**Hand-over after the visit: welding robot for a rental firm**

The firm rents welding equipment to steel fabricators. It wants a six-axis arc welding robot arm, delivered with its wire feeder and torch, 450 a year. Each unit is craned onto another pedestal every few weeks and runs two shifts with people who don't own it. Whatever hangs loose around the forearm gets torn off, and torch crashes are routine.

What they need:

- Reach of 1,440 mm to the wrist centre.
- Payload of 6 kg at the tool flange, torch included, centred up to 80 mm ahead of the flange and 40 mm off its axis.
- Repeatability of ±0.1 mm.
- At least 300° of turn on the base, and at least 600° of torch twist, so that a pipe stub is welded in one run.
- 350 A at 60% duty, 1.2 mm wire, shielding gas.
- 0 to 45 °C, with spatter and grinding dust.
- At most 200 kg complete, and at most 1.55 m high when parked, for their vans.
- Worn cables changed on site by one fitter with hand tools, without opening a gear case.

What it must fit:

- Their pedestals: four M16 bolts on a 260 mm square, and two 16 mm dowels 145 mm ahead of the centre, 92 mm to each side.
- Their torch mounts: 42 mm pilot, six M4 screws on a 56 mm circle, and a 6 mm pin on the same circle.
- Their control cabinets: 200 V three-phase, six servo outputs, 2.65 kVA.

Works cost should stay under €13,000 without the cabinet.

The maker is a foundry and machine shop. It has no machine to finish gear teeth after hardening, and its deburring trough takes nothing longer than about 350 mm.

## Design

**What the arm has to hold**

The worst case for the shoulder is the arm stretched out level. I estimate 21 kg for the lower arm, 28 kg for the elbow with drives and feeder, 12 kg for the upper arm and 4 kg for the wrist. With the payload, the shoulder holds (21 × 0.31 + 28 × 0.67 + 12 × 1.05 + 4 × 1.28 + 6 × 1.46) × 9.81 = about 510 N m. At the wrist the payload's centre lies √(180² + 40²) = 184 mm from the bend axis: 59 N × 0.184 m, plus 2.7 N m for the wrist itself, makes 13.6 N m.

**1. Link lengths from the reach**

The shoulder stands 155 mm ahead of the base axis. The lower arm is 614 mm long, and the wrist centre lies 640 mm ahead of the elbow and 200 mm above it. Stretched, that is 155 + 614 + √(640² + 200²) = 1,440 mm.

The lower arm stands on one side of the shoulder. A fork around the shoulder would need a second bearing at each joint and would close the side on which the shoulder and elbow motors stand.

**2. The torch cable goes through the forearm**

A cable outside the forearm is simpler and bends more gently, but it is the first thing a renter tears off. So the 15 mm torch cable runs through a guide pipe of 47 mm bore, between the tines of the wrist fork, and into the hollow tool flange.

- The wrist motors sit in the upper arm, above the cable. Motors behind the elbow would need concentric shafts, which would narrow the hollow.
- A rotary outlet on the feeder spares the cable the forearm's roll. A rotary joint in the torch mount spares it the 720° of twist.
- The price is a bend of about R 40 at the ends of the wrist's travel, by estimate, under three times the cable's diameter. The cable is therefore a wear part, and its maker must still confirm the radius, or the bend's travel must shrink.

**3. Nothing thick crosses the base axis**

The base turns ±170°, and the cables take that twist over some 200 mm. A single 70 mm² welding cable is too stiff for it. Twelve loose 6 mm² cores cross instead and are spliced to the thick cable on the turret. The current of 350 × √0.6 = 271 A makes 3.8 A/mm² in them.

The base reducer is hollow for these cables. Shoulder and elbow have solid reducers, which serve the cost aim, and the harness passes outside their hubs in a sleeve.

**4. Drives, axis by axis**

| Axis | Ratio | Load | Rated |
|---|---|---|---|
| Base | 100 | inertia only | 490 N m |
| Shoulder | 121 | 510 N m | 600 N m |
| Elbow | 121 | about 145 N m from elbow, upper arm, wrist and payload | 245 N m |
| Roll | 79 | about 14 N m | 24 N m |
| Bend | 83 | 13.6 N m | 16 N m |
| Twist | 30 | 59 N × 0.04 m = 2.4 N m | 8 N m |

- The 1.5 kW shoulder motor gives 7.2 × 121 = 871 N m before losses, so the reducer sets the limit. I leave out a balancing spring, which saves cost and a wear part.
- Stretched out, the arm has about 65 kg m² about the base axis. The reducer's peak of 1,225 N m brings it to 217°/s in 0.2 s.
- The twist motor also turns with the bend, so the controller holds twist to 950°/s. With bend at its full 320°/s, that asks 950 × 30 / 6 + 320 × 4 / 6 = 4,963 rpm of a 5,000 rpm motor. At 974°/s it would be 5,083 rpm.
- The roll bearing, 100 × 140 × 16 mm, sees about 75 N m. As a radial load that is 2 × 75 / 0.12 + 216 = 1.5 kN, against a rating of 31.7 kN.
- The main bearings of the three large reducers carry the tipping moment. At the base it is 510 + 71 kg × 0.155 m × 9.81 = about 620 N m, without the turret itself. Their maker must confirm it.

**5. No play in the last gears**

Roll and twist end in spur gears, whose play would show directly at the wire. Closer centres alone would bind wherever the gears run out. I split one gear of each pair and spring its halves against opposite flanks.

At the roll axis four springs of 100 N at 25.5 mm give 10.2 N m on the pinion, or 16 N m after 60/38, against 14 N m of load. At the twist axis they give 3 N m against 2.4. Above these torques, as in hard starts, the play comes back.

**6. Iron low down, aluminium further out**

The shoulder has 90 N m to spare, which 9 kg more in the upper arm would use up. So every casting from the lower arm outward is A356. The base is grey iron and the turret ductile iron, since their mass loads no lifting axis.

In the middle the lower arm is a hollow box of about 117 × 59 mm with 9 mm walls. At its weakest place I estimate 29 MPa at the base drive's peak torque, still to be tested.

**7. The feeder sits behind the elbow, in line with the forearm**

On top of the elbow, the 198 mm high feeder would bring the parked height to about 1,555 mm with its knob. Behind the elbow it reaches 1,377 mm, and its outlet points straight into the guide pipe.

**8. A torch made for crashes**

A shock sensor between flange and torch stops the arm. The neck is a copper tube of 12 mm with 3 mm wall, 85 mm², so it carries 3.2 A/mm². A glass-fibre sleeve and a dead steel jacket surround it. One brass nut holds the neck and a dowel sets its direction, so a bent neck is replaced without aligning it again.

**How it is made**

- Nine sand castings: at 450 a year patterns pay, and die-casting tools of this size would not. They need about 1.5° of draft and 2 mm or more of stock on their main machined faces.
- Seven spur gears are turned, hobbed and case-hardened, and their seats are ground. A gear house hones 0.03 mm off each flank, since the shop can't.
- Shafts, flange and torch fittings are turned.
- Brackets are laser-cut. The feeder's cover goes to the turret punch, for its 40 louvres.
- The lifting bracket is 404 mm long, too long for the trough, so its edges are chamfered on the mill.
- Motors with brakes, reducers, bearings, belts, bevel gears, wire drive and torch mount are bought.

**How it goes together and comes apart**

1. Bolt the cable tube to the base and the reducer under the turret, then join the two.
2. Add the base motor, the shoulder drive, the lower arm, and the elbow with its drive.
3. Push the upper arm into the roll bearing, screw its gear on from behind and close the gear case.
4. Put the wrist into the fork. A straight driver reaches its twelve reducer screws through the near cheek, which an end cap then closes. The set-up pin of each split gear is drawn once the gear is in mesh.
5. Add the wrist motors with their belts, then torch, feeder and harness. Close the covers and grease. A 3 mm gauge blade zeroes each axis.

The wrist's wiring is a spare part behind two plug pairs, outside the gear case. The torch cable comes out once its fitting at the feeder and one set screw are undone. The screw is reached through the mount's side with the twist axis at zero. For craning, the bracket's two eyes and an M10 eye bolt on the turret, not in the model yet, take three slings. Their strength must still be worked out and proof-loaded.

**Against the brief**

- Reach: met, 1,440 mm.
- Payload: to be tested. Shoulder and bend axis are the tightest, at 85% of their ratings on estimated masses.
- Repeatability: to be tested; ±0.08 mm expected, but the axes' errors aren't added up yet.
- Turn and twist: met, 340° and 720°.
- 350 A, wire and gas: sized for; heating to be tested.
- 0 to 45 °C and dust: to be tested. Roll and twist have lip seals toward the outside; the other joints rely largely on their bought reducers and bearings.
- Mass: to be weighed. The class estimate is 160 kg and the sum of the links 175 kg, both under 200.
- Height: met, 1,377 mm.
- Cable change: to be tested with one fitter. No gear case is opened. The two sensor leads of the arm's harness push onto 4.8 mm tabs at the feeder's outlet, since soldered ones would take more than hand tools.
- Pedestal and torch mount: met, with 18 mm holes on a 260 mm square and 16 mm dowel holes at 145 and ±92 mm; 42 mm pilot, six M4 and a 6 mm pin on 56 mm.
- Cabinet: the voltage and the six outputs suit. The motors add up to 4.15 kW, so 2.65 kVA holds only as an average over the cycle; that average has to be worked out first, then tested.
- Loose cables: met on the forearm, where none hangs outside. The torch cable lies open between the fork's tines and for about 60 mm behind the guide pipe. The wire conduit, the welding cable and the harness sleeve still hang in free loops beside and behind the lower arm and elbow. This stays open: they need a guard or closer guides, which the model lacks.
- Crashes: not shown. The mount's trip load must be compared with what the neck and wrist gears bear.
- Two shifts: no life is worked out yet for reducers, gears and flexing cables; that is due before release.
- Cost: not costed; the parts list has yet to be priced against the €13,000. Sand castings, solid reducers at shoulder and elbow, and the missing balancing spring serve it.

Another weak spot: with the lifting bracket on, the shoulder must not go behind −75°, because the harness would meet the bracket. It comes off once the base is bolted down; until then the controller needs that limit.

design.py (build123d, millimetres) builds the pieces and their assembly, and ends with product, the parts list, where each made piece names the folder of its shop programs. Its other words: bodies: what moves as one, the first standing still; joins: how the copies of a body hold; joints: a tree, each at 0 in the pose drawn; couples: gears, screws, belts and cables; springs: their two ends; cables: drawn only; order: each copy with the way it comes from, and how far; show: about six seconds of the product at work; stands: false if it is held, hung or bolted down; mounted: what a wall, door or bench holds; bends: pressed aside as the other moves; yearly: how many are made in a year; spec: the ratings, loads, sizes and flows of such a product; drives: what moves each axis; tools: tool points with their payload; unit: two parts of one bought reducer or screw; harnesses: wires and cables with their ends, holds and runs, cut to length; tolerances: datums, sizes and fits that matter, by piece. Part 1 of 5:

FILE: design.py
"""Six-axis hollow-wrist arc welding robot, 1440 mm reach, 6 kg payload, with wire feeder and torch."""
import functools
import math
from bisect import bisect
from collections import defaultdict, namedtuple
from contextlib import contextmanager
from itertools import accumulate

from build123d import *


# ---------------------------------------------------------------- Axes
J2_AHEAD, J2_HIGH = 155, 450
LOWER_ARM = 614
J4_RISE = 200
UPPER_ARM = 640
FLANGE_OUT = 100
WRIST_POSE = 90
# The ranges hold for the robot in use, with its yellow lifting bracket unscrewed; at J3 = 85 the wrist is still clear of the turret
RANGES = {"J1": (-170, 170), "J2": (-90, 159), "J3": (-135, 85), "J4": (-183, 183), "J5": (-126 - WRIST_POSE, 129 - WRIST_POSE), "J6": (-360, 360)}

# ---------------------------------------------------------------- Shop standards
DRAFT = 1.5
STOCK = 3  # on machined faces of castings
SLIP = 0.04  # off a pilot
SPIGOT_SLIP = 0.08  # off a large pilot, or one in a drilled seat
TIGHT = 0.02  # of a press fit
BEARING_GRIP = 0.01  # m5
FLOAT = 0.2  # the gap under a cap that clamps a bearing ring
SIDE_PLAY = 0.05  # on each side of a gear's sprung half
LEAD_IN = 0.5
BACKLASH, BEVEL_BACKLASH = 0.05, 0.02  # of the module, off each gear
# After hardening a gear house hones the spur gears true to their ground seats, to ISO 1328 grade 6; the sprung halves take up the play that this adds
HONING = 0.03  # off each flank; the teeth are drawn as hobbed
PRESSURE_ANGLE = 20
ZERO_WIDE, ZERO_DEEP = 3, 4  # in the pose as drawn, a gauge blade enters a slot in both links of each axis
WASHER_M10 = (10.5, 20, 2)  # ISO 7089
SEAL_LEAD_IN, SEAL_LEAD_SLOPE = {45: 3.5, 60: 4, 70: 4, 110: 5.5}, 0.5  # ISO 6194: off the diameter of a shaft that enters a lip; 27 degrees
NIPPLE_ROOM = 18  # for a grease gun's coupler
Thread = namedtuple("Thread", "pitch clear sink head key")
THREADS = {3: Thread(0.5, 3.4, 6.2, 5.5, 2.5), 4: Thread(0.7, 4.5, 8, 7, 3), 5: Thread(0.8, 5.5, 9.5, 8.5, 4),
           6: Thread(1, 6.6, 11, 10, 5), 8: Thread(1.25, 9, 14.5, 13, 6), 10: Thread(1.5, 11, 17.5, 16, 8)}  # ISO 261, ISO 273, ISO 4762

# ---------------------------------------------------------------- Bought drive units
Motor = namedtuple("Motor", "square corner body cap_d length pilot pilot_h pcd screw flange shaft reach key socket")
MOTOR_130 = Motor(130, 166, 150, 88, 200, 110, 5, 145, 8, 12, 22, 45, 6, 28)
MOTOR_90 = Motor(90, 120, 135, 70, 180, 80, 3, 100, 6, 10, 16, 35, 5, 24)  # IEC 60072 flange FF100
MOTOR_60 = Motor(60, 80, 72, 56, 95, 50, 3, 70, 4, 7, 11, 30, 4, 0)
MOTOR_40 = Motor(40, 54, 78, 38, 100, 30, 2.5, 46, 4, 6, 8, 23, 0, 0)
Cycloid = namedtuple("Cycloid", "od pcd count screw body spigot flange case high out out_pcd out_count out_screw bore")
RV_J1 = Cycloid(222, 204, 12, 8, 182, 22, 22, 40, 48, 160, 132, 12, 10, 66)
RV_J2 = Cycloid(190, 174, 16, 8, 156, 24, 18, 26, 34, 136, 104, 12, 10, 0)
RV_J3 = Cycloid(145, 133, 16, 6, 120, 22, 15, 21, 29, 102, 76, 10, 8, 0)
Wave = namedtuple("Wave", "od flange pcd count body deep high low bore shaft out out_pcd end end_pcd")
WAVE = Wave(84, 7, 74, 12, 64, 28.5, 20, 35.5, 19, 24, 54, 40, 32, 25.5)  # hollow strain wave unit, size 17
J1_MODULE, J1_TEETH, J1_RATIO = 2, (28, 80), 35
CYCLOID_RATIO, WAVE_RATIO = 121, 50
J4_MODULE, J4_TEETH = 2, (38, 60)
J6_MODULE, J6_TEETH = 0.8, (18, 90)
BEVEL_MODULE, BEVEL_TEETH, BEVEL_FACE, BEVEL_BORE, BEVEL_HUB, CROSS_PIN = 1.25, (16, 24), 6, 8, 14, 2.5
# The last pinion of J4 and the ring gear of J6 are split, and four springs set their halves against opposite flanks: with 16 N m at J4 and 3 N m at J6
Coil = namedtuple("Coil", "wire outer coils free fitted r")
J4_SPRING, J6_SPRING = Coil(1.4, 8, 4, 15, 12, 25.5), Coil(0.8, 5, 4, 10, 8, 28)
# On the bench a long pin through both halves holds their teeth in line. Once they are in mesh it is drawn out through a hole in the housing,
# which is then plugged: the upper grease port at J4, and a hole in the wrist's roof at J6
SET_UP_PIN = 3
Circlip = namedtuple("Circlip", "shaft t root slot lug back hole gap")
J4_CIRCLIP, J6_CIRCLIP = Circlip(25, 1.2, 23.9, 1.3, 4.4, 3, 2, 4.2), Circlip(45, 1.75, 42.5, 1.85, 6.7, 4.7, 2.5, 5.6)  # DIN 471
BELT_PITCH, BELT_WIDE, BELT_LAND, BELT_BACK, BELT_TOOTH = 3, 9, 0.38, 0.8, 1.15  # HTD 3M
J5_BELT, J6_BELT = (24, 40, 153), (18, 72, 210)  # teeth of motor pulley, driven pulley and belt
J4_BEARING, J5_BEARING, J6_BEARING = (100, 140, 16), (40, 52, 7), (100, 116, 8)  # bore, outside, width
SHAFT_BEARING, WAVE_WASHER, PIVOT_SEAL = (10, 22, 6), (17.8, 21.6, 1.2), (10, 18, 4)  # of the bevel gears' shafts
J1_SEAL, J4_SEAL, FLANGE_SEAL, THROAT_SEAL = (60, 80, 8), (110, 125, 7), (70, 85, 6), (45, 55, 4)
BUFFER_D, BUFFER_HIGH, STOP_PIN_D, STOP_SUNK = 40, 24, 24, 30
STOP_LUG_D, STOP_LUG_SPAN = 30, 26  # the lower arm's lugs, across and between the centres of their ends
CORD, GLAND_DEEP, GLAND_WIDE = 2, 1.6, 3  # O-rings, squeezed 20%
FACE_RINGS = {"Large motor": 120, "J3 motor": 84, "Deck": 105, "Tube": 65, "Hub": 50, "Terminal": 19}  # their bores

# ---------------------------------------------------------------- Base
FOOT, FOOT_HIGH, FOOT_HOLES, FOOT_HOLE, FOOT_DOWEL = 320, 20, 260, 18, 16
BASE_D, BASE_HIGH, BASE_WALL = 304, 165, 9
DECK_LOW, DECK_TOP, DECK_BOSS = 100, 111, 176
BOX_BACK, BOX_WIDE, BOX_HIGH, BOX_WALL = -215, 224, 132, 13  # connector box
TUBE_SEAT, TUBE_FLANGE, TUBE_PCD, TUBE_BORE, TUBE_LONG = 108, 92, 80, 54, 113  # the reducer's pilot is in before the tube has opened the seal's lip

# ---------------------------------------------------------------- Turret, from its underside
TURRET_LOW = BASE_HIGH + 1
SHOULDER = (J2_AHEAD, J2_HIGH - TURRET_LOW)
SHOULDER_R, J2_SEAT, J2_MOTOR_SEAT = 106, -26, 30
J1_MOTOR_ANGLE, J1_MOTOR_SEAT = 120, 84
J1_CENTRES = J1_MODULE * sum(J1_TEETH) / 2
GEAR_ROOF, TURRET_ROOF = 46, 58
CABLE_WELL_R = 41  # over the cable tube, beside the groove of the J1 motor's O-ring
TAIL_BACK, TAIL_FRONT, TAIL_HALF, TAIL_TOP, TAIL_WALL = -243, -25, 120, 94, 9
SHOULDER_WALL, SHOULDER_RIB = 12, 22  # the shoulder is hollow between reducer and motor, with a rib under each motor screw
RIM_POCKET, RIM_POCKET_SPANS = [(118, -10), (143, -10), (142, 15), (119, 21)], [(45, 95), (250, 335)]  # under the rim: section and angles
TAIL_POCKET_HALF = 66  # between the lifting bracket's screws
J1_STOP_R, J2_LUG_R, J2_LUG_ANGLE = 195, 122, 107

# ---------------------------------------------------------------- Lower arm, from J2
ARM_PARTING, ARM_WALL = -92, 9
ARM_ROWS = [(-88, -88, 88, -122, -62, 6), (10, -88, 86, -123, -62, 6), (75, -90, 64, -126, -68, 6), (160, -95, 32, -132, -74, 6), (250, -98, 21, -135, -76, 6),
            (350, -96, 21, -135, -76, 6), (440, -90, 26, -131, -76, 6), (530, -78, 47, -119, -69, 6), (605, -68, 67, -109, -58, 6), (682, -68, 68, -108, -57, 6)]
ARM_HOLLOW = (185, 465)
SCOOP_FLOORS = (-116, -110)  # shallow, for the side load of J1's starts and stops
ARM_WINDOWS, ARM_WINDOW_D = [(-37, 235), (-35, 410)], 44
J2_HUB, J2_RECESS, J3_HUB, J3_RECESS = -54, -98, -48, -88  # inner faces and recess floors of the hubs
CLAMP_AT, CLAMP_SEAT, CLAMP_HIGH, CLAMP_BASE, CLAMP_TOP, CLAMP_HOLES = (-31, 300), -137, 68, (100, 104), (68, 58), (76, 44)
SLEEVE_D, LOOM_D, ARM_LOOM_D, WELD_CABLE_D, WRIST_LOOM_D, CONDUIT_D, MOTOR_CONDUIT_D = 38, 18, 16, 13, 9, 10, 13

# ---------------------------------------------------------------- Elbow, from J3
J3_SEAT, J3_MOTOR_SEAT, BARREL_R, BARREL_BORE, BARREL_END = -25, 25, 78, 134, 92
HEAD_BACK, HEAD_FRONT, DRUM_D, DRUM_END = 145, 245, 164, 270
HEAD_ROWS = [(141, 84, 156, 3.2), (160, 84, 156, 3.2), (185, 84, 154, 3), (205, 83, 138, 2.6), (225, 83, 106, 2.2), (242, 83, 87, 2), (249, 83, 84, 2)]  # x, radius, reach to the right, fullness
J4_CENTRES = J4_MODULE * sum(J4_TEETH) / 2
J4_BORE, J4_PCD, CAP_PCD, J4_BEARING_AT = 74, 87, 152, 226
GEAR_COVER, ADAPTER_LONG = 12, 48
J3_LUG_R, J3_LUG_ANGLE = 94, -95
APRON_SEAT = -158
FEEDER_FRONT, FEEDER_LONG, FEEDER_RIGHT, FEEDER_LEFT, FEEDER_LOW, FEEDER_TOP, FEEDER_BEVEL = -77, 198, -62, 98, -94, 104, 18
LOUVRE_LONG, LOUVRE_WIDE, LOUVRE_HIGH, LOUVRE_PITCH, LOUVRE_ROWS = 52, 8, 4, 11, 5

# ---------------------------------------------------------------- Upper arm and wrist, from the wrist centre
ROOT_FACE, ROOT_END, FORK_ROOT = DRUM_END + 2 - UPPER_ARM, -300, -147  # the fork is deep enough for the torch cable's bow at the ends of J5
RIGHT_RIM, RIGHT_FLOOR, RIGHT_TINE, RIGHT_COVER = -90, -69, -61, 8
LEFT_RIM, LEFT_FLOOR, LEFT_TINE, LEFT_COVER = 83, 51, 41, 31
FORK_HALF, RIM_WALL, COVER_WALL, BOSS_R = 69.5, 5, 3.5, 6
MOTOR_RISE, J5_BELT_AT, J6_BELT_AT = 41, 100.5, -86
MOTOR_PLATE, PLATE_SLOTS = (76, 41, 3), (60, 16)
PIPE_D, PIPE_WALL, PIPE_LONG = 50, 1.5, 297
PIVOT_PILOT, PIVOT_FLANGE, PIVOT_PCD, SHIM = 54, 72, 63, 0.5
WRIST_R, WRIST_LOW, WRIST_ROOF, WRIST_TOP, WRIST_GAP, CHEEK_R = 67, -92, -63, -56, 24, 47
LUG_PCD, LUG_R, CAP_THICK = 136, 7.5, 7
J6_CENTRES = J6_MODULE * sum(J6_TEETH) / 2
J6_BEARING_AT, COUNTER_TOP, RING_PCD, CLAMP_RING_PCD = -88, -29, 55, 90
BEVEL_ROOM, END_CAP_DEEP, CHEEK_BOSS, PINION_BACK = 48, 4, 64, 21
TOOL_PILOT, TOOL_PCD, TOOL_PIN = 42, 56, 6  # hollow flange: 42 H7, six M4, pin 6 H7

# ---------------------------------------------------------------- Torch, from the flange
SENSOR_D, SENSOR_LONG = 82, 80
TORCH_LONG, NUT_D, NUT_LONG = 102, 35, 24
BODY_THREAD, COVER_THREAD, NUT_THREAD, FINE_PITCH = 68, NUT_D, 24, 1.5
HOLDER_THREAD, NOZZLE_THREAD, NOZZLE_PITCH = 14, 18, 1
NECK_D, NECK_BEND_AT, NECK_R, NECK_ANGLE, NECK_END = 16, 272, 90, 30, 40
CORE_D, CORE_WALL, SLEEVE_WALL, JACKET_WALL = 12, 3, 0.85, 1  # the neck's copper tube, its sleeve and its steel jacket
NOZZLE_D, NOZZLE_LONG = 22, 62


# ================================================================ Places and patterns
WAYS = {"+X": (1, 0, 0), "-X": (-1, 0, 0), "+Y": (0, 1, 0), "-Y": (0, -1, 0), "+Z": (0, 0, 1), "-Z": (0, 0, -1)}
UP, DOWN = (Align.CENTER, Align.CENTER, Align.MIN), (Align.CENTER, Align.CENTER, Align.MAX)
SLOPE = math.tan(math.radians(DRAFT))
MIDDLE = [(0, 0)]


def spot(way, level, u=0, v=0):
    """The point at level along an axis; u and v are the other two of x, y, z."""
    return {"X": (level, u, v), "Y": (u, level, v), "Z": (u, v, level)}[way[-1]]


def seat(way, level, u=0, v=0, turn=0):
    """A frame at that point, with its z toward way and its x along u."""
    return Location(Plane(spot(way, level, u, v), spot(way, 0, 1, 0), WAYS[way])) * Rot(0, 0, turn)


def polar(r, angle, at=(0, 0)):
    return (at[0] + r * math.cos(math.radians(angle)), at[1] + r * math.sin(math.radians(angle)))


def ring(pcd, count, start=0, at=(0, 0)):
    return [polar(pcd / 2, start + 360 * k / count, at) for k in range(count)]


def grid(wide, high, at=(0, 0)):
    return [(at[0] + a * wide / 2, at[1] + b * high / 2) for a, b in ((-1, -1), (1, -1), (1, 1), (-1, 1))]


def belt_centres(teeth):
    small, large, length = (n * BELT_PITCH for n in teeth)
    free = length - (small + large) / 2
    return (free + math.sqrt(free ** 2 - 2 * ((large - small) / math.pi) ** 2)) / 4


# ================================================================ Outlines: circles (u, v, r) joined by tangents, counter-clockwise; r < 0 is a hollow
def cornered(*corners):
    """The outline of a polygon whose corners (u, v, r) are rounded."""
    circles = []
    for k, (u, v, r) in enumerate(corners):
        here = Vector(u, v)
        a, b = ((Vector(*corners[j][:2]) - here).normalized() for j in (k - 1, (k + 1) % len(corners)))
        centre = here + (a + b) * (r / abs(a.cross(b).Z))
        circles.append((centre.X, centre.Y, r if a.cross(b).Z < 0 else -r))
    return circles


def oblong(u0, v0, u1, v1, r=0):
    return cornered((u0, v0, r), (u1, v0, r), (u1, v1, r), (u0, v1, r))


def tangents(circles):
    """For each circle, the angles at which the outline meets it and leaves it."""
    leave = [math.degrees(math.atan2(b[1] - a[1], b[0] - a[0]) - math.acos((a[2] - b[2]) / math.dist(a[:2], b[:2]))) for a, b in zip(circles, circles[1:] + circles[:1])]
    return [(a, a + (b - a) % 360 - 360 * (c[2] < 0)) for c, a, b in zip(circles, leave[-1:] + leave, leave)]


def outline(circles, axis="Z", level=0, inset=0):
    if len(circles) == 1:
        return Wire.make_circle(circles[0][2] - inset, Plane(seat("+" + axis, level, *circles[0][:2])))
    arcs = [[spot(axis, level, *polar(c[2] - inset, t, c)) for t in (a, (a + b) / 2, b)] for c, (a, b) in zip(circles, tangents(circles))]
    edges = []
    for c, arc, following in zip(circles, arcs, arcs[1:] + arcs[:1]):
        edges += [Edge.make_three_point_arc(*arc)] if c[2] else []
        edges.append(Edge.make_line(arc[2], following[0]))
    return Wire(edges)


def drafted(circles, axis, low, high, widest, edges=(0, 0)):
    """An outline drawn from low to high, true at the level widest and falling away from it; edges: the radii of its two ends."""
    levels = [low, widest, high] if low < widest < high else [low, high]
    solid = Solid.make_loft([outline(circles, axis, level, SLOPE * abs(level - widest)) for level in levels], ruled=True)
    for end, r in zip((0, -1), edges):
        if r:
            solid = solid.fillet(r, solid.faces().sort_by(getattr(Axis, axis))[end].edges())
    return solid


def boss(at, d, axis, root, end, edge=0):
    """A round boss or core print, d across at its root."""
    return drafted([(*at, d / 2)], axis, min(root, end), max(root, end), root, (edge * (end < root), edge * (end > root)))


# ================================================================ Sculpted bodies
def cross_section(x, y0, y1, z0, z1, n, mid, slope, side):
    """The outline across X at x: y0 to y1 wide at height mid, z0 to z1 high. n: 2 an ellipse, 3 full, 6 nearly square; (above, below) if they differ. Both halves lean in from mid by slope, the draft."""
    y, half, edges = (y0 + y1) / 2, (y1 - y0) / 2, []
    for high, power in zip((z1 - mid, z0 - mid), n if isinstance(n, tuple) else (n, n)):
        if abs(high) < 1e-6:
            edges.append(Edge.make_line((x, y1, mid), (x, y0, mid)))
            continue
        lean = min(slope * abs(high), 0.6 * half)
        turns = [k * math.pi / 400 for k in range(401)]
        rise = [abs(math.sin(t)) ** (2 / power) if 0 < k < 400 else 0 for k, t in enumerate(turns)]
        fine = [Vector(x, y + (half - lean * r) * math.copysign(abs(math.cos(t)) ** (2 / power), math.cos(t)), mid + high * r) for t, r in zip(turns, rise)]
        run = [0, *accumulate((b - a).length for a, b in zip(fine, fine[1:]))]
        spots = [(bisect(run, s := run[-1] * k / 12) - 1, s) for k in range(1, 12)]
        points = [fine[0], *(fine[i] + (fine[i + 1] - fine[i]) * ((s - run[i]) / (run[i + 1] - run[i])) for i, s in spots), fine[-1]]
        ways = [Vector(0, -lean, way * high).normalized() * (run[-1] / 12) for way in (1, -1)]
        edges.append(Edge.make_spline(points, ways, parameters=list(range(13)), scale=False))
    return Wire([edges[side < 0], Edge.make_line((x, y0, mid), (x, y1, mid))] if side else edges)


def rounded(s, depth, how):
    """Rows that close the end s over depth: a "dome", a barrel about "y" or "z" (which narrows at its tip, for draft), or "flat" with an edge of that radius."""
    x, y0, y1, z0, z1, n, mid = s
    y, out = (y0 + y1) / 2, []
    for f in (0.12, 0.2, 0.3, 0.4, 0.5, 0.6, 0.7, 0.8, 0.87, 0.93, 0.97, 0.99, 1):
        fy, fz = {"dome": (f, f), "y": (1, f), "z": (f, 1 - (1 - f) ** 4 * 1.3), "flat": (1, 1)}[how]
        edge = abs(depth) * (1 - f) * (how == "flat")
        out.append((x + depth * (1 - math.sqrt(1 - f * f)), y + (y0 - y) * fy + edge, y + (y1 - y) * fy - edge, mid + (z0 - mid) * fz + edge, mid + (z1 - mid) * fz - edge, n, mid))
    return out


def even(rows):
    """Rows at even steps, on curves that pass through the given ones and never overshoot them: a loft through uneven sections bulges."""
    flat = [(*r[:5], *(r[5] if isinstance(r[5], tuple) else (r[5], r[5])), r[6]) for r in rows]
    steps = [math.hypot(b[0] - a[0], max(abs(v - u) for u, v in zip(a[1:5], b[1:5]))) for a, b in zip(flat, flat[1:])]
    rates = [[(v - u) / h for u, v in zip(a, b)] for a, b, h in zip(flat, flat[1:], steps)]
    slopes = [rates[0], *([2 * p * q / (p + q) if p * q > 0 else 0 for p, q in zip(a, b)] for a, b in zip(rates, rates[1:])), rates[-1]]
    out, count = [], min(max(round(sum(steps) / 15), 20), 40)
    for i in range(count):
        s, k = i * sum(steps) / (count - 1), 0
        while k < len(steps) - 1 and s > steps[k]:
            s, k = s - steps[k], k + 1
        t, h = s / steps[k], steps[k]
        r = [(1 + 2 * t) * (1 - t) ** 2 * a + t * (1 - t) ** 2 * h * p + t * t * (3 - 2 * t) * b + t * t * (t - 1) * h * q for a, b, p, q in zip(flat[k], flat[k + 1], slopes[k], slopes[k + 1])]
        out.append((*r[:5], (r[5], r[6]), r[7]))
    return out


def laid(rows, wall, start, end, past):
    rows = [(*r[:5], r[5] if len(r) > 5 else 2.5, r[6] if len(r) > 6 else (r[3] + r[4]) / 2) for r in rows]
    if wall:
        slope = lambda k, i: (rows[min(k + 1, len(rows) - 1)][i] - rows[max(k - 1, 0)][i]) / (rows[min(k + 1, len(rows) - 1)][0] - rows[max(k - 1, 0)][0])
        rows = [(r[0], *(r[i] + wall * math.hypot(1, slope(k, i)) * (1 if i % 2 else -1) for i in range(1, 5)), *r[5:]) for k, r in enumerate(rows)]
    for way, how in ((1, start), (-1, end)):
        first, rest = (rows[0], rows[1:]) if way > 0 else (rows[-1], rows[-2::-1])
        first = (first[0] + way * (wall if how else -past * bool(wall)), *first[1:])
        rows = ((rounded(first, way * max(how[0] - wall, 1), how[1]) if how else [first]) + rest)[::way]
    return even(rows)


def body(rows, wall=0.0, start=None, end=None, side=0, past=1.0, draft=1.5, at=Plane.XY):
    """A smooth solid along X through rows (x, y0, y1, z0, z1, n, mid); n and mid may be left off; mid = z0 (a flat bottom) is for solid bodies with square or dome ends only.
    start, end: (depth, "dome", "y", "z" or "flat") closes that end inside the first or last x, round or with an edge radius, and the next row lies further in than depth; None cuts it square and leaves it open.
    With wall: the room inside, which runs past an open end. side: 1 or -1 gives only what lies above or below mid; a room then reaches 1 past it, so that a half shell is the one less the other. at: where X, Y and Z lie."""
    rows = [(*r[:6], r[6] - side * bool(wall)) for r in laid(rows, wall, start, end, past)]
    near = [(rows[max(k - 1, 0)], rows[min(k + 1, len(rows) - 1)]) for k in range(len(rows))]
    steep = [min(math.hypot(1, max(abs(b[1] - a[1]), abs(b[2] - a[2])) / (b[0] - a[0])), 4) for a, b in near]
    return Solid.make_loft([at * cross_section(*r, math.tan(math.radians(draft)) * s, side) for r, s in zip(rows, steep)])


# ================================================================ Machined features; way is the side that the tool comes from, level the face that it enters
Holes = namedtuple("Holes", "kind way level points d depth cored", defaults=[0])
Flat = namedtuple("Flat", "kind way level box stock r")


def drilled(way, level, points, d, depth):
    return [Holes("drill", way, level, points, d, depth)]


def cleared(way, level, points, m, depth):
    return drilled(way, level, points, THREADS[m].clear, depth)


def reamed(way, level, points, d, depth):
    return [Holes("ream", way, level, points, d, depth)]


def tapped(way, level, points, m, depth):
    return [Holes("tap", way, level, points, m, depth)]


def spotfaced(way, level, points, d, floor):
    return [Holes("spot", way, level, points, d, abs(level - floor))]


def counterbored(way, level, points, m, floor, end):
    return spotfaced(way, level, points, THREADS[m].sink, floor) + cleared(way, floor, points, m, abs(floor - end))


def recessed(way, level, at, d, floor, cored=0):
    return [Holes("recess", way, level, [at], d, abs(level - floor), cored)]


def bored(way, level, at, d, floor, cored=0):
    """An H7 seat with a lead-in."""
    return [Holes("seat", way, level, [at], d, abs(level - floor), cored)]


def grooved(way, level, at, o_ring):
    return [Holes("groove", way, level, [at], FACE_RINGS[o_ring] + CORD, GLAND_DEEP)]


def zero_slot(way, level, angle, inner, outer, at=(0, 0)):
    """A slot at this angle from the point at, between two radii."""
    return [Holes("slot", way, level, [polar(r, angle, at) for r in (inner, outer)], ZERO_WIDE, ZERO_DEEP)]


def overrun(r):
    """The angle from a lug to its stop pin at the end of the range: they meet half a degree further on."""
    return math.degrees((STOP_LUG_SPAN + STOP_LUG_D + BUFFER_D) / (2 * r)) + 0.5


def stop_seats(way, level, points):
    return [cut for p in points for cut in bored(way, level, p, STOP_PIN_D, level - STOP_SUNK * sum(WAYS[way]))]


def grease_port(way, level, points, end):
    return tapped(way, level, points, 6, 8) + drilled(way, level, points, 5, abs(level - end))


def clip_seat(way, level, at):
    return spotfaced(way, level + STOCK * sum(WAYS[way]), [at], 20, level) + tapped(way, level, [at], 5, 9)


def faced(way, level, box, stock=STOCK, r=0):
    """A plane face over box (u0, v0, u1, v1); with r it is a step or pocket with corners of that radius."""
    return [Flat("flat", way, level, box, stock, r)]


def machine(cuts):
    """Cuts the features from the part that is being built."""
    for cut in cuts:
        if cut.kind == "flat":
            extrude(Face(outline(oblong(*cut.box, cut.r), cut.way[1], cut.level)), cut.stock + 1, dir=WAYS[cut.way], mode=Mode.SUBTRACT)
            continue
        if cut.kind == "slot":
            extrude(Face(outline([(*p, cut.d / 2) for p in cut.points], cut.way[1], cut.level)), -cut.depth, dir=WAYS[cut.way], mode=Mode.SUBTRACT)
            continue
        if cut.kind == "groove":
            outer, inner = (outline([(*cut.points[0], (cut.d + side * GLAND_WIDE) / 2)], cut.way[1], cut.level) for side in (1, -1))
            extrude(Face(outer, [inner]), -cut.depth, dir=WAYS[cut.way], mode=Mode.SUBTRACT)
            continue
        with Locations(*[seat(cut.way, cut.level, *p) for p in cut.points]):
            Cylinder(cut.d / 2, cut.depth, align=DOWN, mode=Mode.SUBTRACT)
            if cut.kind == "tap":  # the tap drill goes three pitches further
                pitch = THREADS[cut.d].pitch
                Cylinder(round(cut.d - pitch + 0.01, 1) / 2, cut.depth + 3 * pitch, align=DOWN, mode=Mode.SUBTRACT)
            if cut.kind == "ream":
                Cylinder((cut.d - (0.2 if cut.d < 13 else 0.5)) / 2, cut.depth + 1, align=DOWN, mode=Mode.SUBTRACT)
            if cut.kind == "seat":
                Cone(cut.d / 2 - LEAD_IN, cut.d / 2 + LEAD_IN, 2 * LEAD_IN, align=DOWN, mode=Mode.SUBTRACT)


# ================================================================ Turned sections, about z
Turned = namedtuple("Turned", "outside inside grooves", defaults=[(), ()])
Groove = namedtuple("Groove", "d root low wide")


def steps(z, *rows):
    """A line of (diameter, z) from z upward through rows of (diameter, z at which it ends)."""
    return [p for start, (d, end) in zip([z] + [row[1] for row in rows], rows) for p in ((d, start), (d, end))]


def led_in(line):
    """An outside line with a chamfer at its start."""
    (d, z), *rest = line
    return [(d - 2 * LEAD_IN, z), (d, z + LEAD_IN), *rest]


def seal_cone(line, end):
    """An outside line whose first (0) or last (-1) step is coned to open a seal's lip."""
    way = 1 + 2 * end
    (d, z), *rest = line[::way]
    less = SEAL_LEAD_IN[round(d)]
    return [(d - less, z), (d, z + way * less / 2 / SEAL_LEAD_SLOPE), *rest][::way]


def profile(shape, edge=LEAD_IN):
    """The half section as (r, z), counter-clockwise, with its square outer corners chamfered."""
    inside = shape.inside or [(0, shape.outside[0][1]), (0, shape.outside[-1][1])]
    points, out = [Vector(d / 2, z) for d, z in [*shape.outside, *inside[::-1]]], []
    for k, p in enumerate(points):
        a, b = points[k - 1] - p, points[(k + 1) % len(points)] - p
        c = min(edge, round(0.3 * min(a.length, b.length), 1))
        square = p.X > 0 and c > 0 and abs(a.dot(b)) < 1e-6 and a.cross(b).Z < 0
        out += [p + a.normalized() * c, p + b.normalized() * c] if square else [p]
    return [(p.X, p.Y) for p in out]


def half_section(points):
    return Face(Wire.make_polygon([(r, 0, z) for r, z in points]))


def turn(shape, edge=LEAD_IN, mode=Mode.ADD):
    revolve(half_section(profile(shape, edge)), Axis.Z, mode=mode)
    for d, root, low, wide in shape.grooves:
        revolve(half_section(grid(abs(root - d), wide, (d / 2, low + wide / 2))), Axis.Z, mode=Mode.SUBTRACT)


def key_room(shaft, key, low, high, mode=Mode.SUBTRACT):
    """A DIN 6885 keyway on +x, or the key that stands in it."""
    with Locations((0, 0, low)):
        Box(keyway_to(shaft, key) - 0.3 * (mode == Mode.ADD), key, high - low, align=(Align.MIN, Align.CENTER, Align.MIN), mode=mode)


def keyway_to(shaft, key):
    return shaft / 2 + key / 2 - 0.2


# ================================================================ Involute teeth
def flank(module, teeth, backlash=BACKLASH):
    """One side of a tooth gap that lies on +x, from the root to beyond the tip."""
    pitch = module * teeth / 2
    base, root = pitch * math.cos(math.radians(PRESSURE_ANGLE)), pitch - 1.25 * module
    roll = lambda r: math.tan(a := math.acos(min(base / r, 1))) - a
    half = (math.pi / 2 + backlash) / teeth - roll(pitch)
    return [polar(r, math.degrees(half + roll(r))) for r in (root + 0.4 * module * k for k in range(7))]


def cut_teeth(module, teeth, low, high):
    """Spur teeth, one of them on +x."""
    left = [Vector(x, y, low) for x, y in flank(module, teeth)]
    flanks = [[p.rotate(Axis.Z, 360 * (k + 0.5) / teeth) for p in side] for k in range(teeth) for side in ([Vector(p.X, -p.Y, low) for p in left[::-1]], left)]
    rim = Wire([edge for a, b in zip(flanks, flanks[1:] + flanks[:1]) for edge in (Edge.make_spline(a), Edge.make_line(a[-1], b[0]))])
    extrude(Face(outline([(0, 0, module * (teeth / 2 + 2))], "Z", low), [rim]), high - low, dir=(0, 0, 1), clean=False, mode=Mode.SUBTRACT)


def meshing(teeth, angle):
    """The turn of a pinion that stands at this angle from its wheel."""
    return angle + 180 - (0.5 - angle * teeth[1] / 360) % 1 * 360 / teeth[0]


def take_up(teeth):
    """The turn of a gear from the middle of its play onto a flank."""
    return math.degrees(2 * BACKLASH / teeth)


def spring_pockets(way, level, coil, teeth):
    """Each half of a split gear takes half of each spring, and seats one of its ends."""
    corner, side = 1.6, sum(WAYS[way])
    seated = coil.fitted / 2 - coil.r * math.radians(take_up(teeth))
    u0, u1 = coil.r - coil.outer / 2 - corner, coil.r + coil.outer / 2 + corner
    v0, v1 = sorted((-side * seated, side * (seated + 0.6)))
    return [cut for box in ((u0, v0, u1, v1), (-v1, u0, -v0, u1), (-u1, -v1, -u0, -v0), (v0, -u1, v1, -u0))
            for cut in faced(way, level - side * (coil.outer / 2 + 0.1), box, coil.outer / 2 + 0.1, corner)]


# ================================================================ Sheet metal: a panel on z = 0, with flanges that lie to the left of their edge a-b
Panel = namedtuple("Panel", "shape holes taps flanges louvres", defaults=[(), (), (), ()])
Flange = namedtuple("Flange", "a b angle panel")
Sheet = namedtuple("Sheet", "t r panel")


def rounds(points, d):
    return [[(*p, d / 2)] for p in points]


def taps(points, m):
    return [(*p, m) for p in points]


def edge_frame(flange):
    return Pos(*flange.a) * Rot(0, 0, math.degrees(math.atan2(flange.b[1] - flange.a[1], flange.b[0] - flange.a[0])))


def bend_height(sheet, flange):
    return sheet.t + sheet.r if flange.angle > 0 else -sheet.r


def panels(sheet, panel=None, at=Location()):
    """Each panel with its place in the folded piece."""
    panel = panel or sheet.panel
    yield panel, at
    for flange in panel.flanges:
        h = bend_height(sheet, flange)
        yield from panels(sheet, flange.panel, at * edge_frame(flange) * Pos(0, 0, h) * Rot(flange.angle, 0, 0) * Pos(0, 0, -h))


def louvre_hood(z):
    """The room under a louvre that opens toward +y."""
    a, b, h = LOUVRE_LONG / 2, LOUVRE_WIDE / 2, LOUVRE_HIGH
    p = [(-a, -b, z), (a, -b, z), (a, b, z), (-a, b, z), (a - h, b, z + h), (h - a, b, z + h)]
    return Solid(Shell([Face(Wire.make_polygon([p[k] for k in side])) for side in ((3, 2, 1, 0), (0, 1, 4, 5), (1, 2, 4), (2, 3, 5, 4), (3, 0, 5))]))


def fold(sheet):
    """Adds the panels, bends, holes and louvres to the part that is being built."""
    for panel, at in panels(sheet):
        holes = [outline(hole) for hole in panel.holes] + [outline([(u, v, m / 2)]) for u, v, m in panel.taps]
        extrude(at * Face(outline(panel.shape), holes), sheet.t, dir=Plane(at).z_dir)
        for flange in panel.flanges:
            edge, long = Plane(at * edge_frame(flange)), math.dist(flange.a, flange.b)
            side = Face(Wire.make_polygon([edge.from_local_coords(p) for p in ((0, 0, 0), (long, 0, 0), (long, 0, sheet.t), (0, 0, sheet.t))]))
            revolve(side, Axis(edge.from_local_coords((0, 0, bend_height(sheet, flange))), edge.x_dir * flange.angle), abs(flange.angle))
        if panel.louvres:
            with Locations(*[at * Pos(*p) for p in panel.louvres]):
                add(louvre_hood(sheet.t))
                add(louvre_hood(0), mode=Mode.SUBTRACT)


# ================================================================ Base
BASE_SEAT = TURRET_LOW - RV_J1.high
BOX_SCREWS = [(y, z) for y in (-104, 104) for z in (14, 68, 122)]
FOOT_DOWELS = [(145, -92), (145, 92)]
BASE_CLIP_ANGLES = (125, -125)
BASE_CLIPS = [polar(102, angle) for angle in BASE_CLIP_ANGLES]
LINER_SEAT, LINER_SCREWS = DECK_LOW - 5, ring(94, 3, 60)
J1_ZERO = (90, BASE_D / 2 - 4, BASE_D / 2 + 3)
BASE_CUTS = (
    faced("-Z", 0, (BOX_BACK - 10, -FOOT / 2 - 2, FOOT / 2 + 2, FOOT / 2 + 2))
    + drilled("-Z", 0, grid(FOOT_HOLES, FOOT_HOLES), FOOT_HOLE, FOOT_HIGH + 2)
    + reamed("-Z", 0, FOOT_DOWELS, FOOT_DOWEL, FOOT_HIGH + 3)
    + counterbored("-Z", DECK_LOW - 5, ring(RV_J1.out_pcd, RV_J1.out_count), RV_J1.out_screw, DECK_LOW - 2, BASE_SEAT + 8)
    + tapped("-Z", DECK_LOW, BASE_CLIPS, 5, 13) + tapped("-Z", LINER_SEAT, LINER_SCREWS, 4, 8)
    + recessed("+Z", BASE_HIGH + STOCK, (0, 0), BASE_D + 8, BASE_HIGH, BASE_D - 40) + zero_slot("+Z", BASE_HIGH, *J1_ZERO)
    + recessed("+Z", BASE_SEAT + 8, (0, 0), DECK_BOSS + 6, BASE_SEAT + 5, 44)
    + bored("+Z", BASE_SEAT + 5, (0, 0), RV_J1.out, BASE_SEAT, 44)
    + bored("+Z", BASE_SEAT, (0, 0), TUBE_FLANGE, TUBE_SEAT, 44)
    + recessed("+Z", TUBE_SEAT, (0, 0), TUBE_BORE + 6, DECK_LOW - 6, 44)
    + tapped("+Z", TUBE_SEAT, ring(TUBE_PCD, 4, 45), 4, 9)
    + grooved("+Z", BASE_SEAT, (0, 0), "Deck") + grooved("+Z", TUBE_SEAT, (0, 0), "Tube")
    + spotfaced("+Z", FOOT_HIGH + 2, grid(FOOT_HOLES, FOOT_HOLES), 34, FOOT_HIGH)
    + faced("-X", BOX_BACK, (-BOX_WIDE / 2 - 2, -2, BOX_WIDE / 2 + 2, BOX_HIGH + 2), 6)
    + tapped("-X", BOX_BACK, BOX_SCREWS, 4, 9))


@functools.cache
def base_casting():
    with BuildPart() as casting:
        add(boss((0, 0), BASE_D + 2 * SLOPE * (BASE_HIGH + STOCK), "Z", -STOCK, BASE_HIGH + STOCK))
        add(drafted(oblong(BOX_BACK - 5, -BOX_WIDE / 2, -80, BOX_WIDE / 2, 10), "Z", -STOCK, BOX_HIGH, -STOCK, (0, 3)))
        fillet(casting.edges(Select.NEW), 8)
        add(drafted(oblong(-FOOT / 2, -FOOT / 2, FOOT / 2, FOOT / 2, 28), "Z", -STOCK, FOOT_HIGH + 2, -STOCK, (0, 3)))
        for half, top in ((11, BASE_HIGH - 2), (32, BOX_HIGH + 12)):  # J1 stop lug and its foot
            add(drafted(oblong(BOX_BACK + 10 - half / 4, -half, -140, half, 5), "Z", BOX_HIGH - 5, top, BOX_HIGH - 5, (0, 2)))
    return casting.part


@functools.cache
def base_core():
    room = BASE_D - 2 * BASE_WALL
    with BuildPart() as core:
        turn(Turned([(room + 6, -28), (room + 8, -STOCK), (room + 3, DECK_LOW - 6), (room - 9, DECK_LOW), (DECK_BOSS + 10, DECK_LOW), (DECK_BOSS, DECK_LOW - 5),
                     (48, DECK_LOW - 5), (48, BASE_SEAT + 8), (DECK_BOSS, BASE_SEAT + 8), (DECK_BOSS + 6, DECK_TOP), (room - 10, DECK_TOP), (room + 2, DECK_TOP + 6),
                     (room - 2, BASE_HIGH + 28)]), 0)
        tunnel = oblong(BOX_WALL - BOX_WIDE / 2 + 2, FOOT_HIGH - 6, BOX_WIDE / 2 - BOX_WALL - 2, BOX_HIGH - 10, 10)
        extrude(Face(outline(tunnel, "X", BOX_BACK - 30)), -BOX_BACK + 30 - BASE_D / 2 - 3, dir=(1, 0, 0))
        door = oblong(-90, FOOT_HIGH - 4, 90, DECK_LOW - 8, 10)
        extrude(Face(outline(door, "X", -170)), 80, dir=(1, 0, 0))
    return core.part


def make_base():
    with BuildPart() as base:
        add(base_casting())
        add(base_core(), mode=Mode.SUBTRACT)
        machine(BASE_CUTS)
    return base.part


# ================================================================ Turret
J1_MOTOR_AT = polar(J1_CENTRES, J1_MOTOR_ANGLE)
J1_BUFFER, J1_BUFFER_SEAT = [(J1_STOP_R, 0)], 6
J1_PORTS, J1_PORT_SEAT = [polar(70, 300), polar(70, 57)], TURRET_ROOF - 2  # nipple and vent
J2_BUFFERS = [polar(J2_LUG_R, J2_LUG_ANGLE - end - side * overrun(J2_LUG_R), SHOULDER) for end, side in zip(RANGES["J2"], (-1, 1))]
J2_VENT = [polar(75, 90, SHOULDER)]
TAIL_SCREWS = [(TAIL_BACK + 46, y) for y in (-80, 80)]
TROUGH_SCREWS, TROUGH_SEAT = [(x, TAIL_TOP - 16) for x in (-200, -112)], 1 - TAIL_HALF
CREST_SCREWS, CREST_SEAT = [polar(122, angle, SHOULDER) for angle in (80, 60)], -6
CREST_TOP, EYE_BOLT = 424, [(150, 6)]  # an M10 eye bolt takes the third sling, so that the weight hangs between it and the lifting bracket
CLIP_POSTS, TROUGH_CLIP, CARRIER_SCREWS = [(-112, -7), (-112, -36), (-176, 104)], (-93, -57), [(-46, -24), (-68, -24)]
J2_CLIP, J2_CLIP_SEAT = (79, 130), 143  # on a stub under the motor's plugs
TURRET_CUTS = (
    faced("-Z", 0, (-BASE_D / 2 - 2, -BASE_D / 2 - 2, BASE_D / 2 + 2, BASE_D / 2 + 2), 4)
    + bored("-Z", 0, (0, 0), RV_J1.body, RV_J1.spigot + 1, RV_J1.body - 12)
    + bored("-Z", GEAR_ROOF, (0, 0), J1_SEAL[1], GEAR_ROOF + J1_SEAL[2], 62)
    + tapped("-Z", 0, ring(RV_J1.pcd, RV_J1.count, 15), RV_J1.screw, 15)
    + recessed("-Z", 2, *J1_BUFFER, BUFFER_D + 2, J1_BUFFER_SEAT) + stop_seats("-Z", J1_BUFFER_SEAT, J1_BUFFER) + zero_slot("-Z", 0, *J1_ZERO)
    + recessed("+Z", TAIL_TOP + 8, J1_MOTOR_AT, MOTOR_130.corner + 8, J1_MOTOR_SEAT, 64)
    + bored("+Z", J1_MOTOR_SEAT, J1_MOTOR_AT, MOTOR_130.pilot, J1_MOTOR_SEAT - 7, 64) + grooved("+Z", J1_MOTOR_SEAT, J1_MOTOR_AT, "Large motor")
    + tapped("+Z", J1_MOTOR_SEAT, ring(MOTOR_130.pcd, 4, J1_MOTOR_ANGLE + 45, J1_MOTOR_AT), MOTOR_130.screw, 15)
    + faced("+Z", TAIL_TOP, (TAIL_BACK - 20, -TAIL_HALF - 15, TAIL_BACK + 62, TAIL_HALF + 15), 7, 11)
    + tapped("+Z", TAIL_TOP, TAIL_SCREWS, 10, 18)
    + spotfaced("+Z", TAIL_TOP + 7, CLIP_POSTS, 18, TAIL_TOP + 2) + tapped("+Z", TAIL_TOP + 2, CLIP_POSTS, 5, 9) + tapped("+Z", TURRET_ROOF, [TROUGH_CLIP] + CARRIER_SCREWS, 5, 7.5)
    + spotfaced("+Z", TURRET_ROOF + 6, J1_PORTS, NIPPLE_ROOM, J1_PORT_SEAT) + grease_port("+Z", J1_PORT_SEAT, J1_PORTS, GEAR_ROOF - STOCK)
    + spotfaced("+Z", CREST_TOP + 1, EYE_BOLT, 32, CREST_TOP - 2) + tapped("+Z", CREST_TOP - 2, EYE_BOLT, 10, 20)
    + recessed("-Y", J2_SEAT - STOCK, SHOULDER, RV_J2.od + 2, J2_SEAT, 140)
    + bored("-Y", J2_SEAT, SHOULDER, RV_J2.body, J2_SEAT + RV_J2.spigot + 3, 100)
    + tapped("-Y", J2_SEAT, ring(RV_J2.pcd, RV_J2.count, 0, SHOULDER), RV_J2.screw, 15)
    + [cut for at in J2_BUFFERS for cut in recessed("-Y", J2_SEAT - STOCK, at, BUFFER_D + 2, J2_SEAT)] + stop_seats("-Y", J2_SEAT, J2_BUFFERS)
    + zero_slot("-Y", J2_SEAT - STOCK, J2_LUG_ANGLE, J2_LUG_R - 8, J2_LUG_R + 24, SHOULDER)
    + spotfaced("-Y", -TAIL_HALF - 1, TROUGH_SCREWS, 12, TROUGH_SEAT) + tapped("-Y", TROUGH_SEAT, TROUGH_SCREWS, 5, 10)
    + spotfaced("-Y", CREST_SEAT - 2, CREST_SCREWS, 16, CREST_SEAT) + tapped("-Y", CREST_SEAT, CREST_SCREWS, 8, 14)
    + recessed("+Y", J2_MOTOR_SEAT + STOCK, SHOULDER, MOTOR_130.corner + 6, J2_MOTOR_SEAT, 100)
    + bored("+Y", J2_MOTOR_SEAT, SHOULDER, MOTOR_130.pilot, J2_MOTOR_SEAT - SHOULDER_WALL - 2, 100) + grooved("+Y", J2_MOTOR_SEAT, SHOULDER, "Large motor")
    + tapped("+Y", J2_MOTOR_SEAT, ring(MOTOR_130.pcd, 4, 45, SHOULDER), MOTOR_130.screw, 15)
    + grease_port("+Y", J2_MOTOR_SEAT, J2_VENT, J2_MOTOR_SEAT - SHOULDER_WALL - 2) + clip_seat("+Y", J2_CLIP_SEAT, J2_CLIP))


@functools.cache
def turret_casting():
    with BuildPart() as casting:
        with BuildSketch(Plane.XZ) as dome:  # rim and dome over the J1 gears
            Polygon((0, -4), (BASE_D / 2, -4), (BASE_D / 2, 21), (126, 30), (118, 56), (0, 66), align=None)
            fillet([v for v in dome.vertices() if v.X > 1 and v.Y > 0], 7)
        revolve(axis=Axis.Z)
        upright = [(75, 45, 15), (194, 34, 18), (282, 172, -60), (*SHOULDER, SHOULDER_R), (*polar(J2_LUG_R, 205, SHOULDER), 22), (12, 150, -45)]
        add(drafted(upright, "Y", J2_SEAT - STOCK, J2_MOTOR_SEAT + STOCK, 0, (7, 7)))
        fillet(casting.edges(Select.NEW), 5)
        crest = cornered((125, 350, 5), (250, 330, 5), (228, 408, 30), (170, CREST_TOP, 60), (125, CREST_TOP, 8))
        add(drafted(crest, "Y", CREST_SEAT - 2, 20, 0, (3, 3)))
        add(drafted(oblong(104, 368, 133, CREST_TOP - 5, 4), "Y", J2_SEAT - STOCK, 14, 0, (2, 2)))  # block of the J2 zero slot
        add(drafted(cornered((150, 144, 5), (194, 110, 6), (212, 110, 5), (214, 144, 5)), "Y", J2_SEAT - 28, J2_SEAT, J2_SEAT, (2, 0)))  # gusset under the forward stop
        with BuildPart() as cradle:  # box under the J2 motor
            add(drafted(cornered((78, 12, 14), (214, 12, 14), (224, 206, 14), (78, 206, 14)), "Y", -14, 112, 0))
            split(bisect_by=Plane((0, 68, 0), z_dir=Vector(0, -1, 0).rotate(Axis.X, -11)))
            fillet(cradle.faces().sort_by(Axis.Y)[-1].edges(), 5)
            with Locations(seat("+Y", J2_MOTOR_SEAT, *SHOULDER)):
                Cone(90, 93, 90, align=UP, mode=Mode.SUBTRACT)
        add(boss(J2_CLIP, 24, "Y", 0, J2_CLIP_SEAT + STOCK))
        add(drafted(oblong(BASE_D / 2 - 12, J1_BUFFER_SEAT - STOCK, J1_STOP_R + 27, 46, 5), "Y", -26, 26, 0, (3, 3)))  # block of the J1 stop
        tail = cornered((-138, 4, 12), (TAIL_FRONT, 4, 8), (TAIL_FRONT, TAIL_TOP + 6, 8), (TAIL_BACK - 2, TAIL_TOP + 6, 8), (TAIL_BACK - 2, TAIL_TOP - 12, 8))
        add(drafted(tail, "Y", -TAIL_HALF, TAIL_HALF, 0, (4, 4)))
        for r, low in ((85, TURRET_ROOF - 2), (45, 9)):  # seat of the J1 motor and case of its pinion
            with BuildPart():
                extrude(Face(outline([(J1_MOTOR_AT[0] - r + 7, 0, 10), (J1_MOTOR_AT[0] + r - 7, 0, 10), (*J1_MOTOR_AT, r)])), J1_MOTOR_SEAT + 12, dir=(0, 0, 1))
                add(drafted(oblong(-180, low, 80, min(low + 60, J1_MOTOR_SEAT + 7), 8), "Y", -20, 200, 0), mode=Mode.INTERSECT)
    return casting.part

@functools.cache
def turret_cores():
    with BuildPart() as gears:  # rooms of the J1 gears, and the cable trough above them
        turn(Turned(steps(-30, (RV_J1.body - 8, RV_J1.spigot + 3), (RV_J1.body + 36, GEAR_ROOF), (66, TURRET_ROOF + 2))), 0)
        with Locations((*J1_MOTOR_AT, 23)):
            Cylinder(34, 100, align=UP)
        add(boss(J1_MOTOR_AT, MOTOR_130.pilot - 2 * STOCK, "Z", TAIL_TOP + 12, TURRET_ROOF + 12, 5))
        for start, stop in RIM_POCKET_SPANS:
            revolve(Rot(0, 0, start) * Face(outline(cornered(*[(*p, 4) for p in RIM_POCKET]), "Y")), Axis.Z, stop - start)
        beam = cornered((TAIL_BACK + 80, 38, 3), (TAIL_BACK + 80, TAIL_TOP - TAIL_WALL, 3), (TAIL_BACK + 14, TAIL_TOP - TAIL_WALL, 4))
        extrude(Face(outline(beam, "Y")), TAIL_POCKET_HALF, both=True)
        with BuildPart():
            trough = cornered((-134, 17, 8), (-60, 17, 8), (-60, TURRET_ROOF, 8), (52, TURRET_ROOF, 8), (52, 124, 4), (TAIL_BACK + 60, 124, 4), (TAIL_BACK + 60, 53, 8))
            extrude(Face(outline(trough, "Y", TAIL_WALL - TAIL_HALF)), 2 * (TAIL_HALF - TAIL_WALL), dir=(0, 1, 0))
            with Locations(J1_MOTOR_AT):
                Cylinder(83, TAIL_TOP + 8, align=UP, mode=Mode.SUBTRACT)
            Cylinder(119, TURRET_ROOF, align=UP, mode=Mode.SUBTRACT)
            with Locations(*CLIP_POSTS):
                Cylinder(8, TAIL_TOP + 7, align=UP, mode=Mode.SUBTRACT)
            with Locations((0, 0, TURRET_ROOF)):
                Cylinder(CABLE_WELL_R, 60, align=UP)
    with BuildPart() as shoulder:
        add(drafted([(*SHOULDER, SHOULDER_R - SHOULDER_WALL)], "Y", 0, J2_MOTOR_SEAT - SHOULDER_WALL, 0, (4, 4)))
        for rib in zip(*[ring(d, 4, 45, SHOULDER) for d in (MOTOR_130.pcd, 2 * SHOULDER_R)]):
            extrude(Face(outline([(*p, SHOULDER_RIB / 2) for p in rib], "Y")), J2_MOTOR_SEAT, both=True, mode=Mode.SUBTRACT)
        with Locations(seat("+Y", J2_SEAT - 28, *SHOULDER)):
            Cylinder(RV_J2.body / 2 - 4, 28 + RV_J2.spigot, align=UP)
            Cylinder(MOTOR_130.pilot / 2 - 4, J2_MOTOR_SEAT - J2_SEAT + 56, align=UP)
    with BuildPart() as cradle:
        extrude(Face(outline(cornered((122, 36, 10), (202, 46, 10), (208, 150, 10), (90, 150, 10), (90, 62, 10), (122, 62, 10)), "Y", -17)), 150, dir=(0, 1, 0))
        extrude(Face(outline(cornered((92, 130, 8), (205, 130, 8), (208, 181, 8), (92, 181, 8)), "Y", 4)), 129, dir=(0, 1, 0))
    return [gears.part, shoulder.part, cradle.part]


def make_turret():
    with BuildPart() as turret:
        add(turret_casting())
        add(turret_cores(), mode=Mode.SUBTRACT)
        machine(TURRET_CUTS)
    return turret.part


# ================================================================ Lower arm
ARM_PLANE = Plane((0, 0, 0), (0, 0, 1), (0, 1, 0))
ELBOW_AT = (0, LOWER_ARM)
J2_OUT, J3_OUT = J2_SEAT - RV_J2.high, J3_SEAT - RV_J3.high
SCOOPS = [cornered((-76, 62, 8), (-15, 84, 60), (52, 66, 8), (14, 174, 8), (-80, 174, 8)), cornered((-74, 476, 8), (16, 476, 8), (40, 566, 8), (-12, 550, 50), (-62, 568, 8))]
CLAMP_SCREWS = grid(*CLAMP_HOLES, CLAMP_AT)
STOP_LUGS = [((0, 0), J2_LUG_R, J2_LUG_ANGLE, J2_SEAT - 8), (ELBOW_AT, J3_LUG_R, J3_LUG_ANGLE, J3_SEAT - 8)]  # axis, radius, angle and tip
HUB_NIPPLES = [((0, 0), J2_RECESS + 2, J2_OUT), (ELBOW_AT, J3_RECESS - 3, J3_OUT)]
LOWER_ARM_CUTS = (
    recessed("+Y", J2_HUB + STOCK, (0, 0), 168, J2_HUB) + bored("+Y", J2_HUB, (0, 0), RV_J2.out, J2_OUT) + grooved("+Y", J2_OUT, (0, 0), "Hub")
    + recessed("+Y", J3_HUB + STOCK, ELBOW_AT, 130, J3_HUB) + bored("+Y", J3_HUB, ELBOW_AT, RV_J3.out, J3_OUT) + grooved("+Y", J3_OUT, ELBOW_AT, "Hub")
    + [cut for at, r, angle, tip in STOP_LUGS for cut in zero_slot("+Y", tip, angle, r - STOP_LUG_D / 2 - 2, r + STOP_LUG_D / 2 + 2, at)]
    + counterbored("-Y", J2_RECESS, ring(RV_J2.out_pcd, RV_J2.out_count), RV_J2.out_screw, J2_RECESS + 8, J2_OUT)
    + counterbored("-Y", J3_RECESS - 5, ring(RV_J3.out_pcd, RV_J3.out_count, 0, ELBOW_AT), RV_J3.out_screw, J3_RECESS + 2, J3_OUT)
    # Grease goes in at the middle of each hub, crosses the reducer, and leaves by a plugged port on the motor's side
    + [cut for at, level, end in HUB_NIPPLES for cut in spotfaced("-Y", level - 2, [at], NIPPLE_ROOM, level) + grease_port("-Y", level, [at], end)]
    + faced("-Y", CLAMP_SEAT, (CLAMP_AT[0] - 54, CLAMP_AT[1] - 56, CLAMP_AT[0] + 54, CLAMP_AT[1] + 56))
    + tapped("-Y", CLAMP_SEAT, CLAMP_SCREWS, 6, 22))


@functools.cache
def lower_arm_casting():
    rows = [(*row, ARM_PARTING) for row in ARM_ROWS]
    with BuildPart() as casting:
        add(body(rows, start=(88, "z"), end=(68, "z"), draft=2, at=ARM_PLANE))
        add(boss((0, 0), 160, "Y", ARM_PARTING + 8, J2_HUB + STOCK))
        add(boss(ELBOW_AT, 122, "Y", ARM_PARTING + 8, J3_HUB + STOCK))
        for at, r, angle, tip in STOP_LUGS:
            add(drafted([(*polar(r, angle + side * math.degrees(STOP_LUG_SPAN / (2 * r)), at), STOP_LUG_D / 2) for side in (-1, 1)], "Y", -80, tip, -80, (0, 3)))
        (u0, v0), _, (u1, v1), _ = grid(*CLAMP_BASE, CLAMP_AT)
        add(drafted(oblong(u0, v0, u1, v1, 8), "Y", CLAMP_SEAT - STOCK, -100, -100))
        add(boss((0, 0), 138, "Y", -140, J2_RECESS, 5), mode=Mode.SUBTRACT)
        add(boss(ELBOW_AT, 104, "Y", -140, J3_RECESS - 5, 4), mode=Mode.SUBTRACT)
        for scoop, floor in zip(SCOOPS, SCOOP_FLOORS):
            add(drafted(scoop, "Y", -140, floor, -140, (0, 5)), mode=Mode.SUBTRACT)
    return casting.part


@functools.cache
def lower_arm_core():
    rows = [(ARM_HOLLOW[0], -95, 27, -132, -75, 6), *ARM_ROWS[4:6], (ARM_HOLLOW[1], -87, 28, -128, -75, 6)]
    with BuildPart() as core:
        add(body([(*row, ARM_PARTING) for row in rows], ARM_WALL, past=0, at=ARM_PLANE))
        add([boss(at, ARM_WINDOW_D, "Y", ARM_PARTING, -50) for at in ARM_WINDOWS])
    return core.part


def make_lower_arm():
    with BuildPart() as arm:
        add(lower_arm_casting())
        add(lower_arm_core(), mode=Mode.SUBTRACT)
        machine(LOWER_ARM_CUTS)
    return arm.part


RAIL_SCREWS, CLAMP_GRIP = [(4, -15), (4, 15)], 44
CLAMP_CUTS = (
    faced("-Z", 0, (-54, -56, 54, 56))
    + faced("+Z", CLAMP_HIGH, (-40, -36, 40, 36))
    + counterbored("+Z", CLAMP_HIGH, grid(*CLAMP_HOLES), 6, CLAMP_GRIP, 0)
    + tapped("+Z", CLAMP_HIGH, RAIL_SCREWS, 5, 12))


@functools.cache
def clamp_casting():
    with BuildPart() as casting:
        for z, (wide, long) in ((-STOCK, (CLAMP_BASE[0] + 1, CLAMP_BASE[1] + 1)), (18, CLAMP_BASE), (CLAMP_HIGH + STOCK, CLAMP_TOP)):
            with BuildSketch(Plane.XY.offset(z)):
                RectangleRounded(wide, long, 6)
        loft(ruled=True)
    return casting.part


def clamp_core():
    with BuildPart() as core:
        way = [(4 - SLEEVE_D / 2, -16, 4), (SLEEVE_D / 2 - 4, -16, 4), (0, SLEEVE_D / 2, SLEEVE_D / 2)]
        extrude(Face(outline(way, "Y", 0)), 75, both=True)
    return core.part


def make_harness_clamp():
    with BuildPart() as clamp:
        add(clamp_casting())
        add(clamp_core(), mode=Mode.SUBTRACT)
        machine(CLAMP_CUTS)
    return clamp.part


# ================================================================ Elbow housing
HEAD_PLANE = Plane((0, 0, J4_RISE), (1, 0, 0), (0, -1, 0))
J4_AT, J4_PINION_AT = (0, J4_RISE), (-J4_CENTRES, J4_RISE)
J3_BUFFERS = [polar(J3_LUG_R, J3_LUG_ANGLE + end + side * overrun(J3_LUG_R)) for end, side in zip(RANGES["J3"], (-1, 1))]
STOP_BOSS_R, STOP_BOSS_END = 22, J3_SEAT + STOP_SUNK + 8
GEAR_COVER_SCREWS = [(74, 0)] + [(y, side * z) for y, z in ((37, 64), (-37, 64), (-98, 58), (-137, 36)) for side in (-1, 1)]
GEAR_COVER_PINS = [(64, 37), (-70, -60)]
EAR_SCREWS = [(-100, 66), (-140, 72)]
APRON_SCREWS = [(182, J4_RISE - 14), (182, J4_RISE + 14)]
J3_VENT, J3_VENT_SEAT = [(10, -12)], -68
J3_CLIP, J3_CLIP_SEAT = (-42, 80), BARREL_END - STOCK  # on a rib beside the motor's plugs
J4_PORT_AT, J4_PORT_SEAT = (-6, 31.5), 212  # from the pinion's axis
J4_PORTS = [(J4_PORT_AT[0] - J4_CENTRES, J4_RISE + side * J4_PORT_AT[1]) for side in (-1, 1)]  # nipple and vent
on_j4 = lambda points: [(y, z + J4_RISE) for y, z in points]
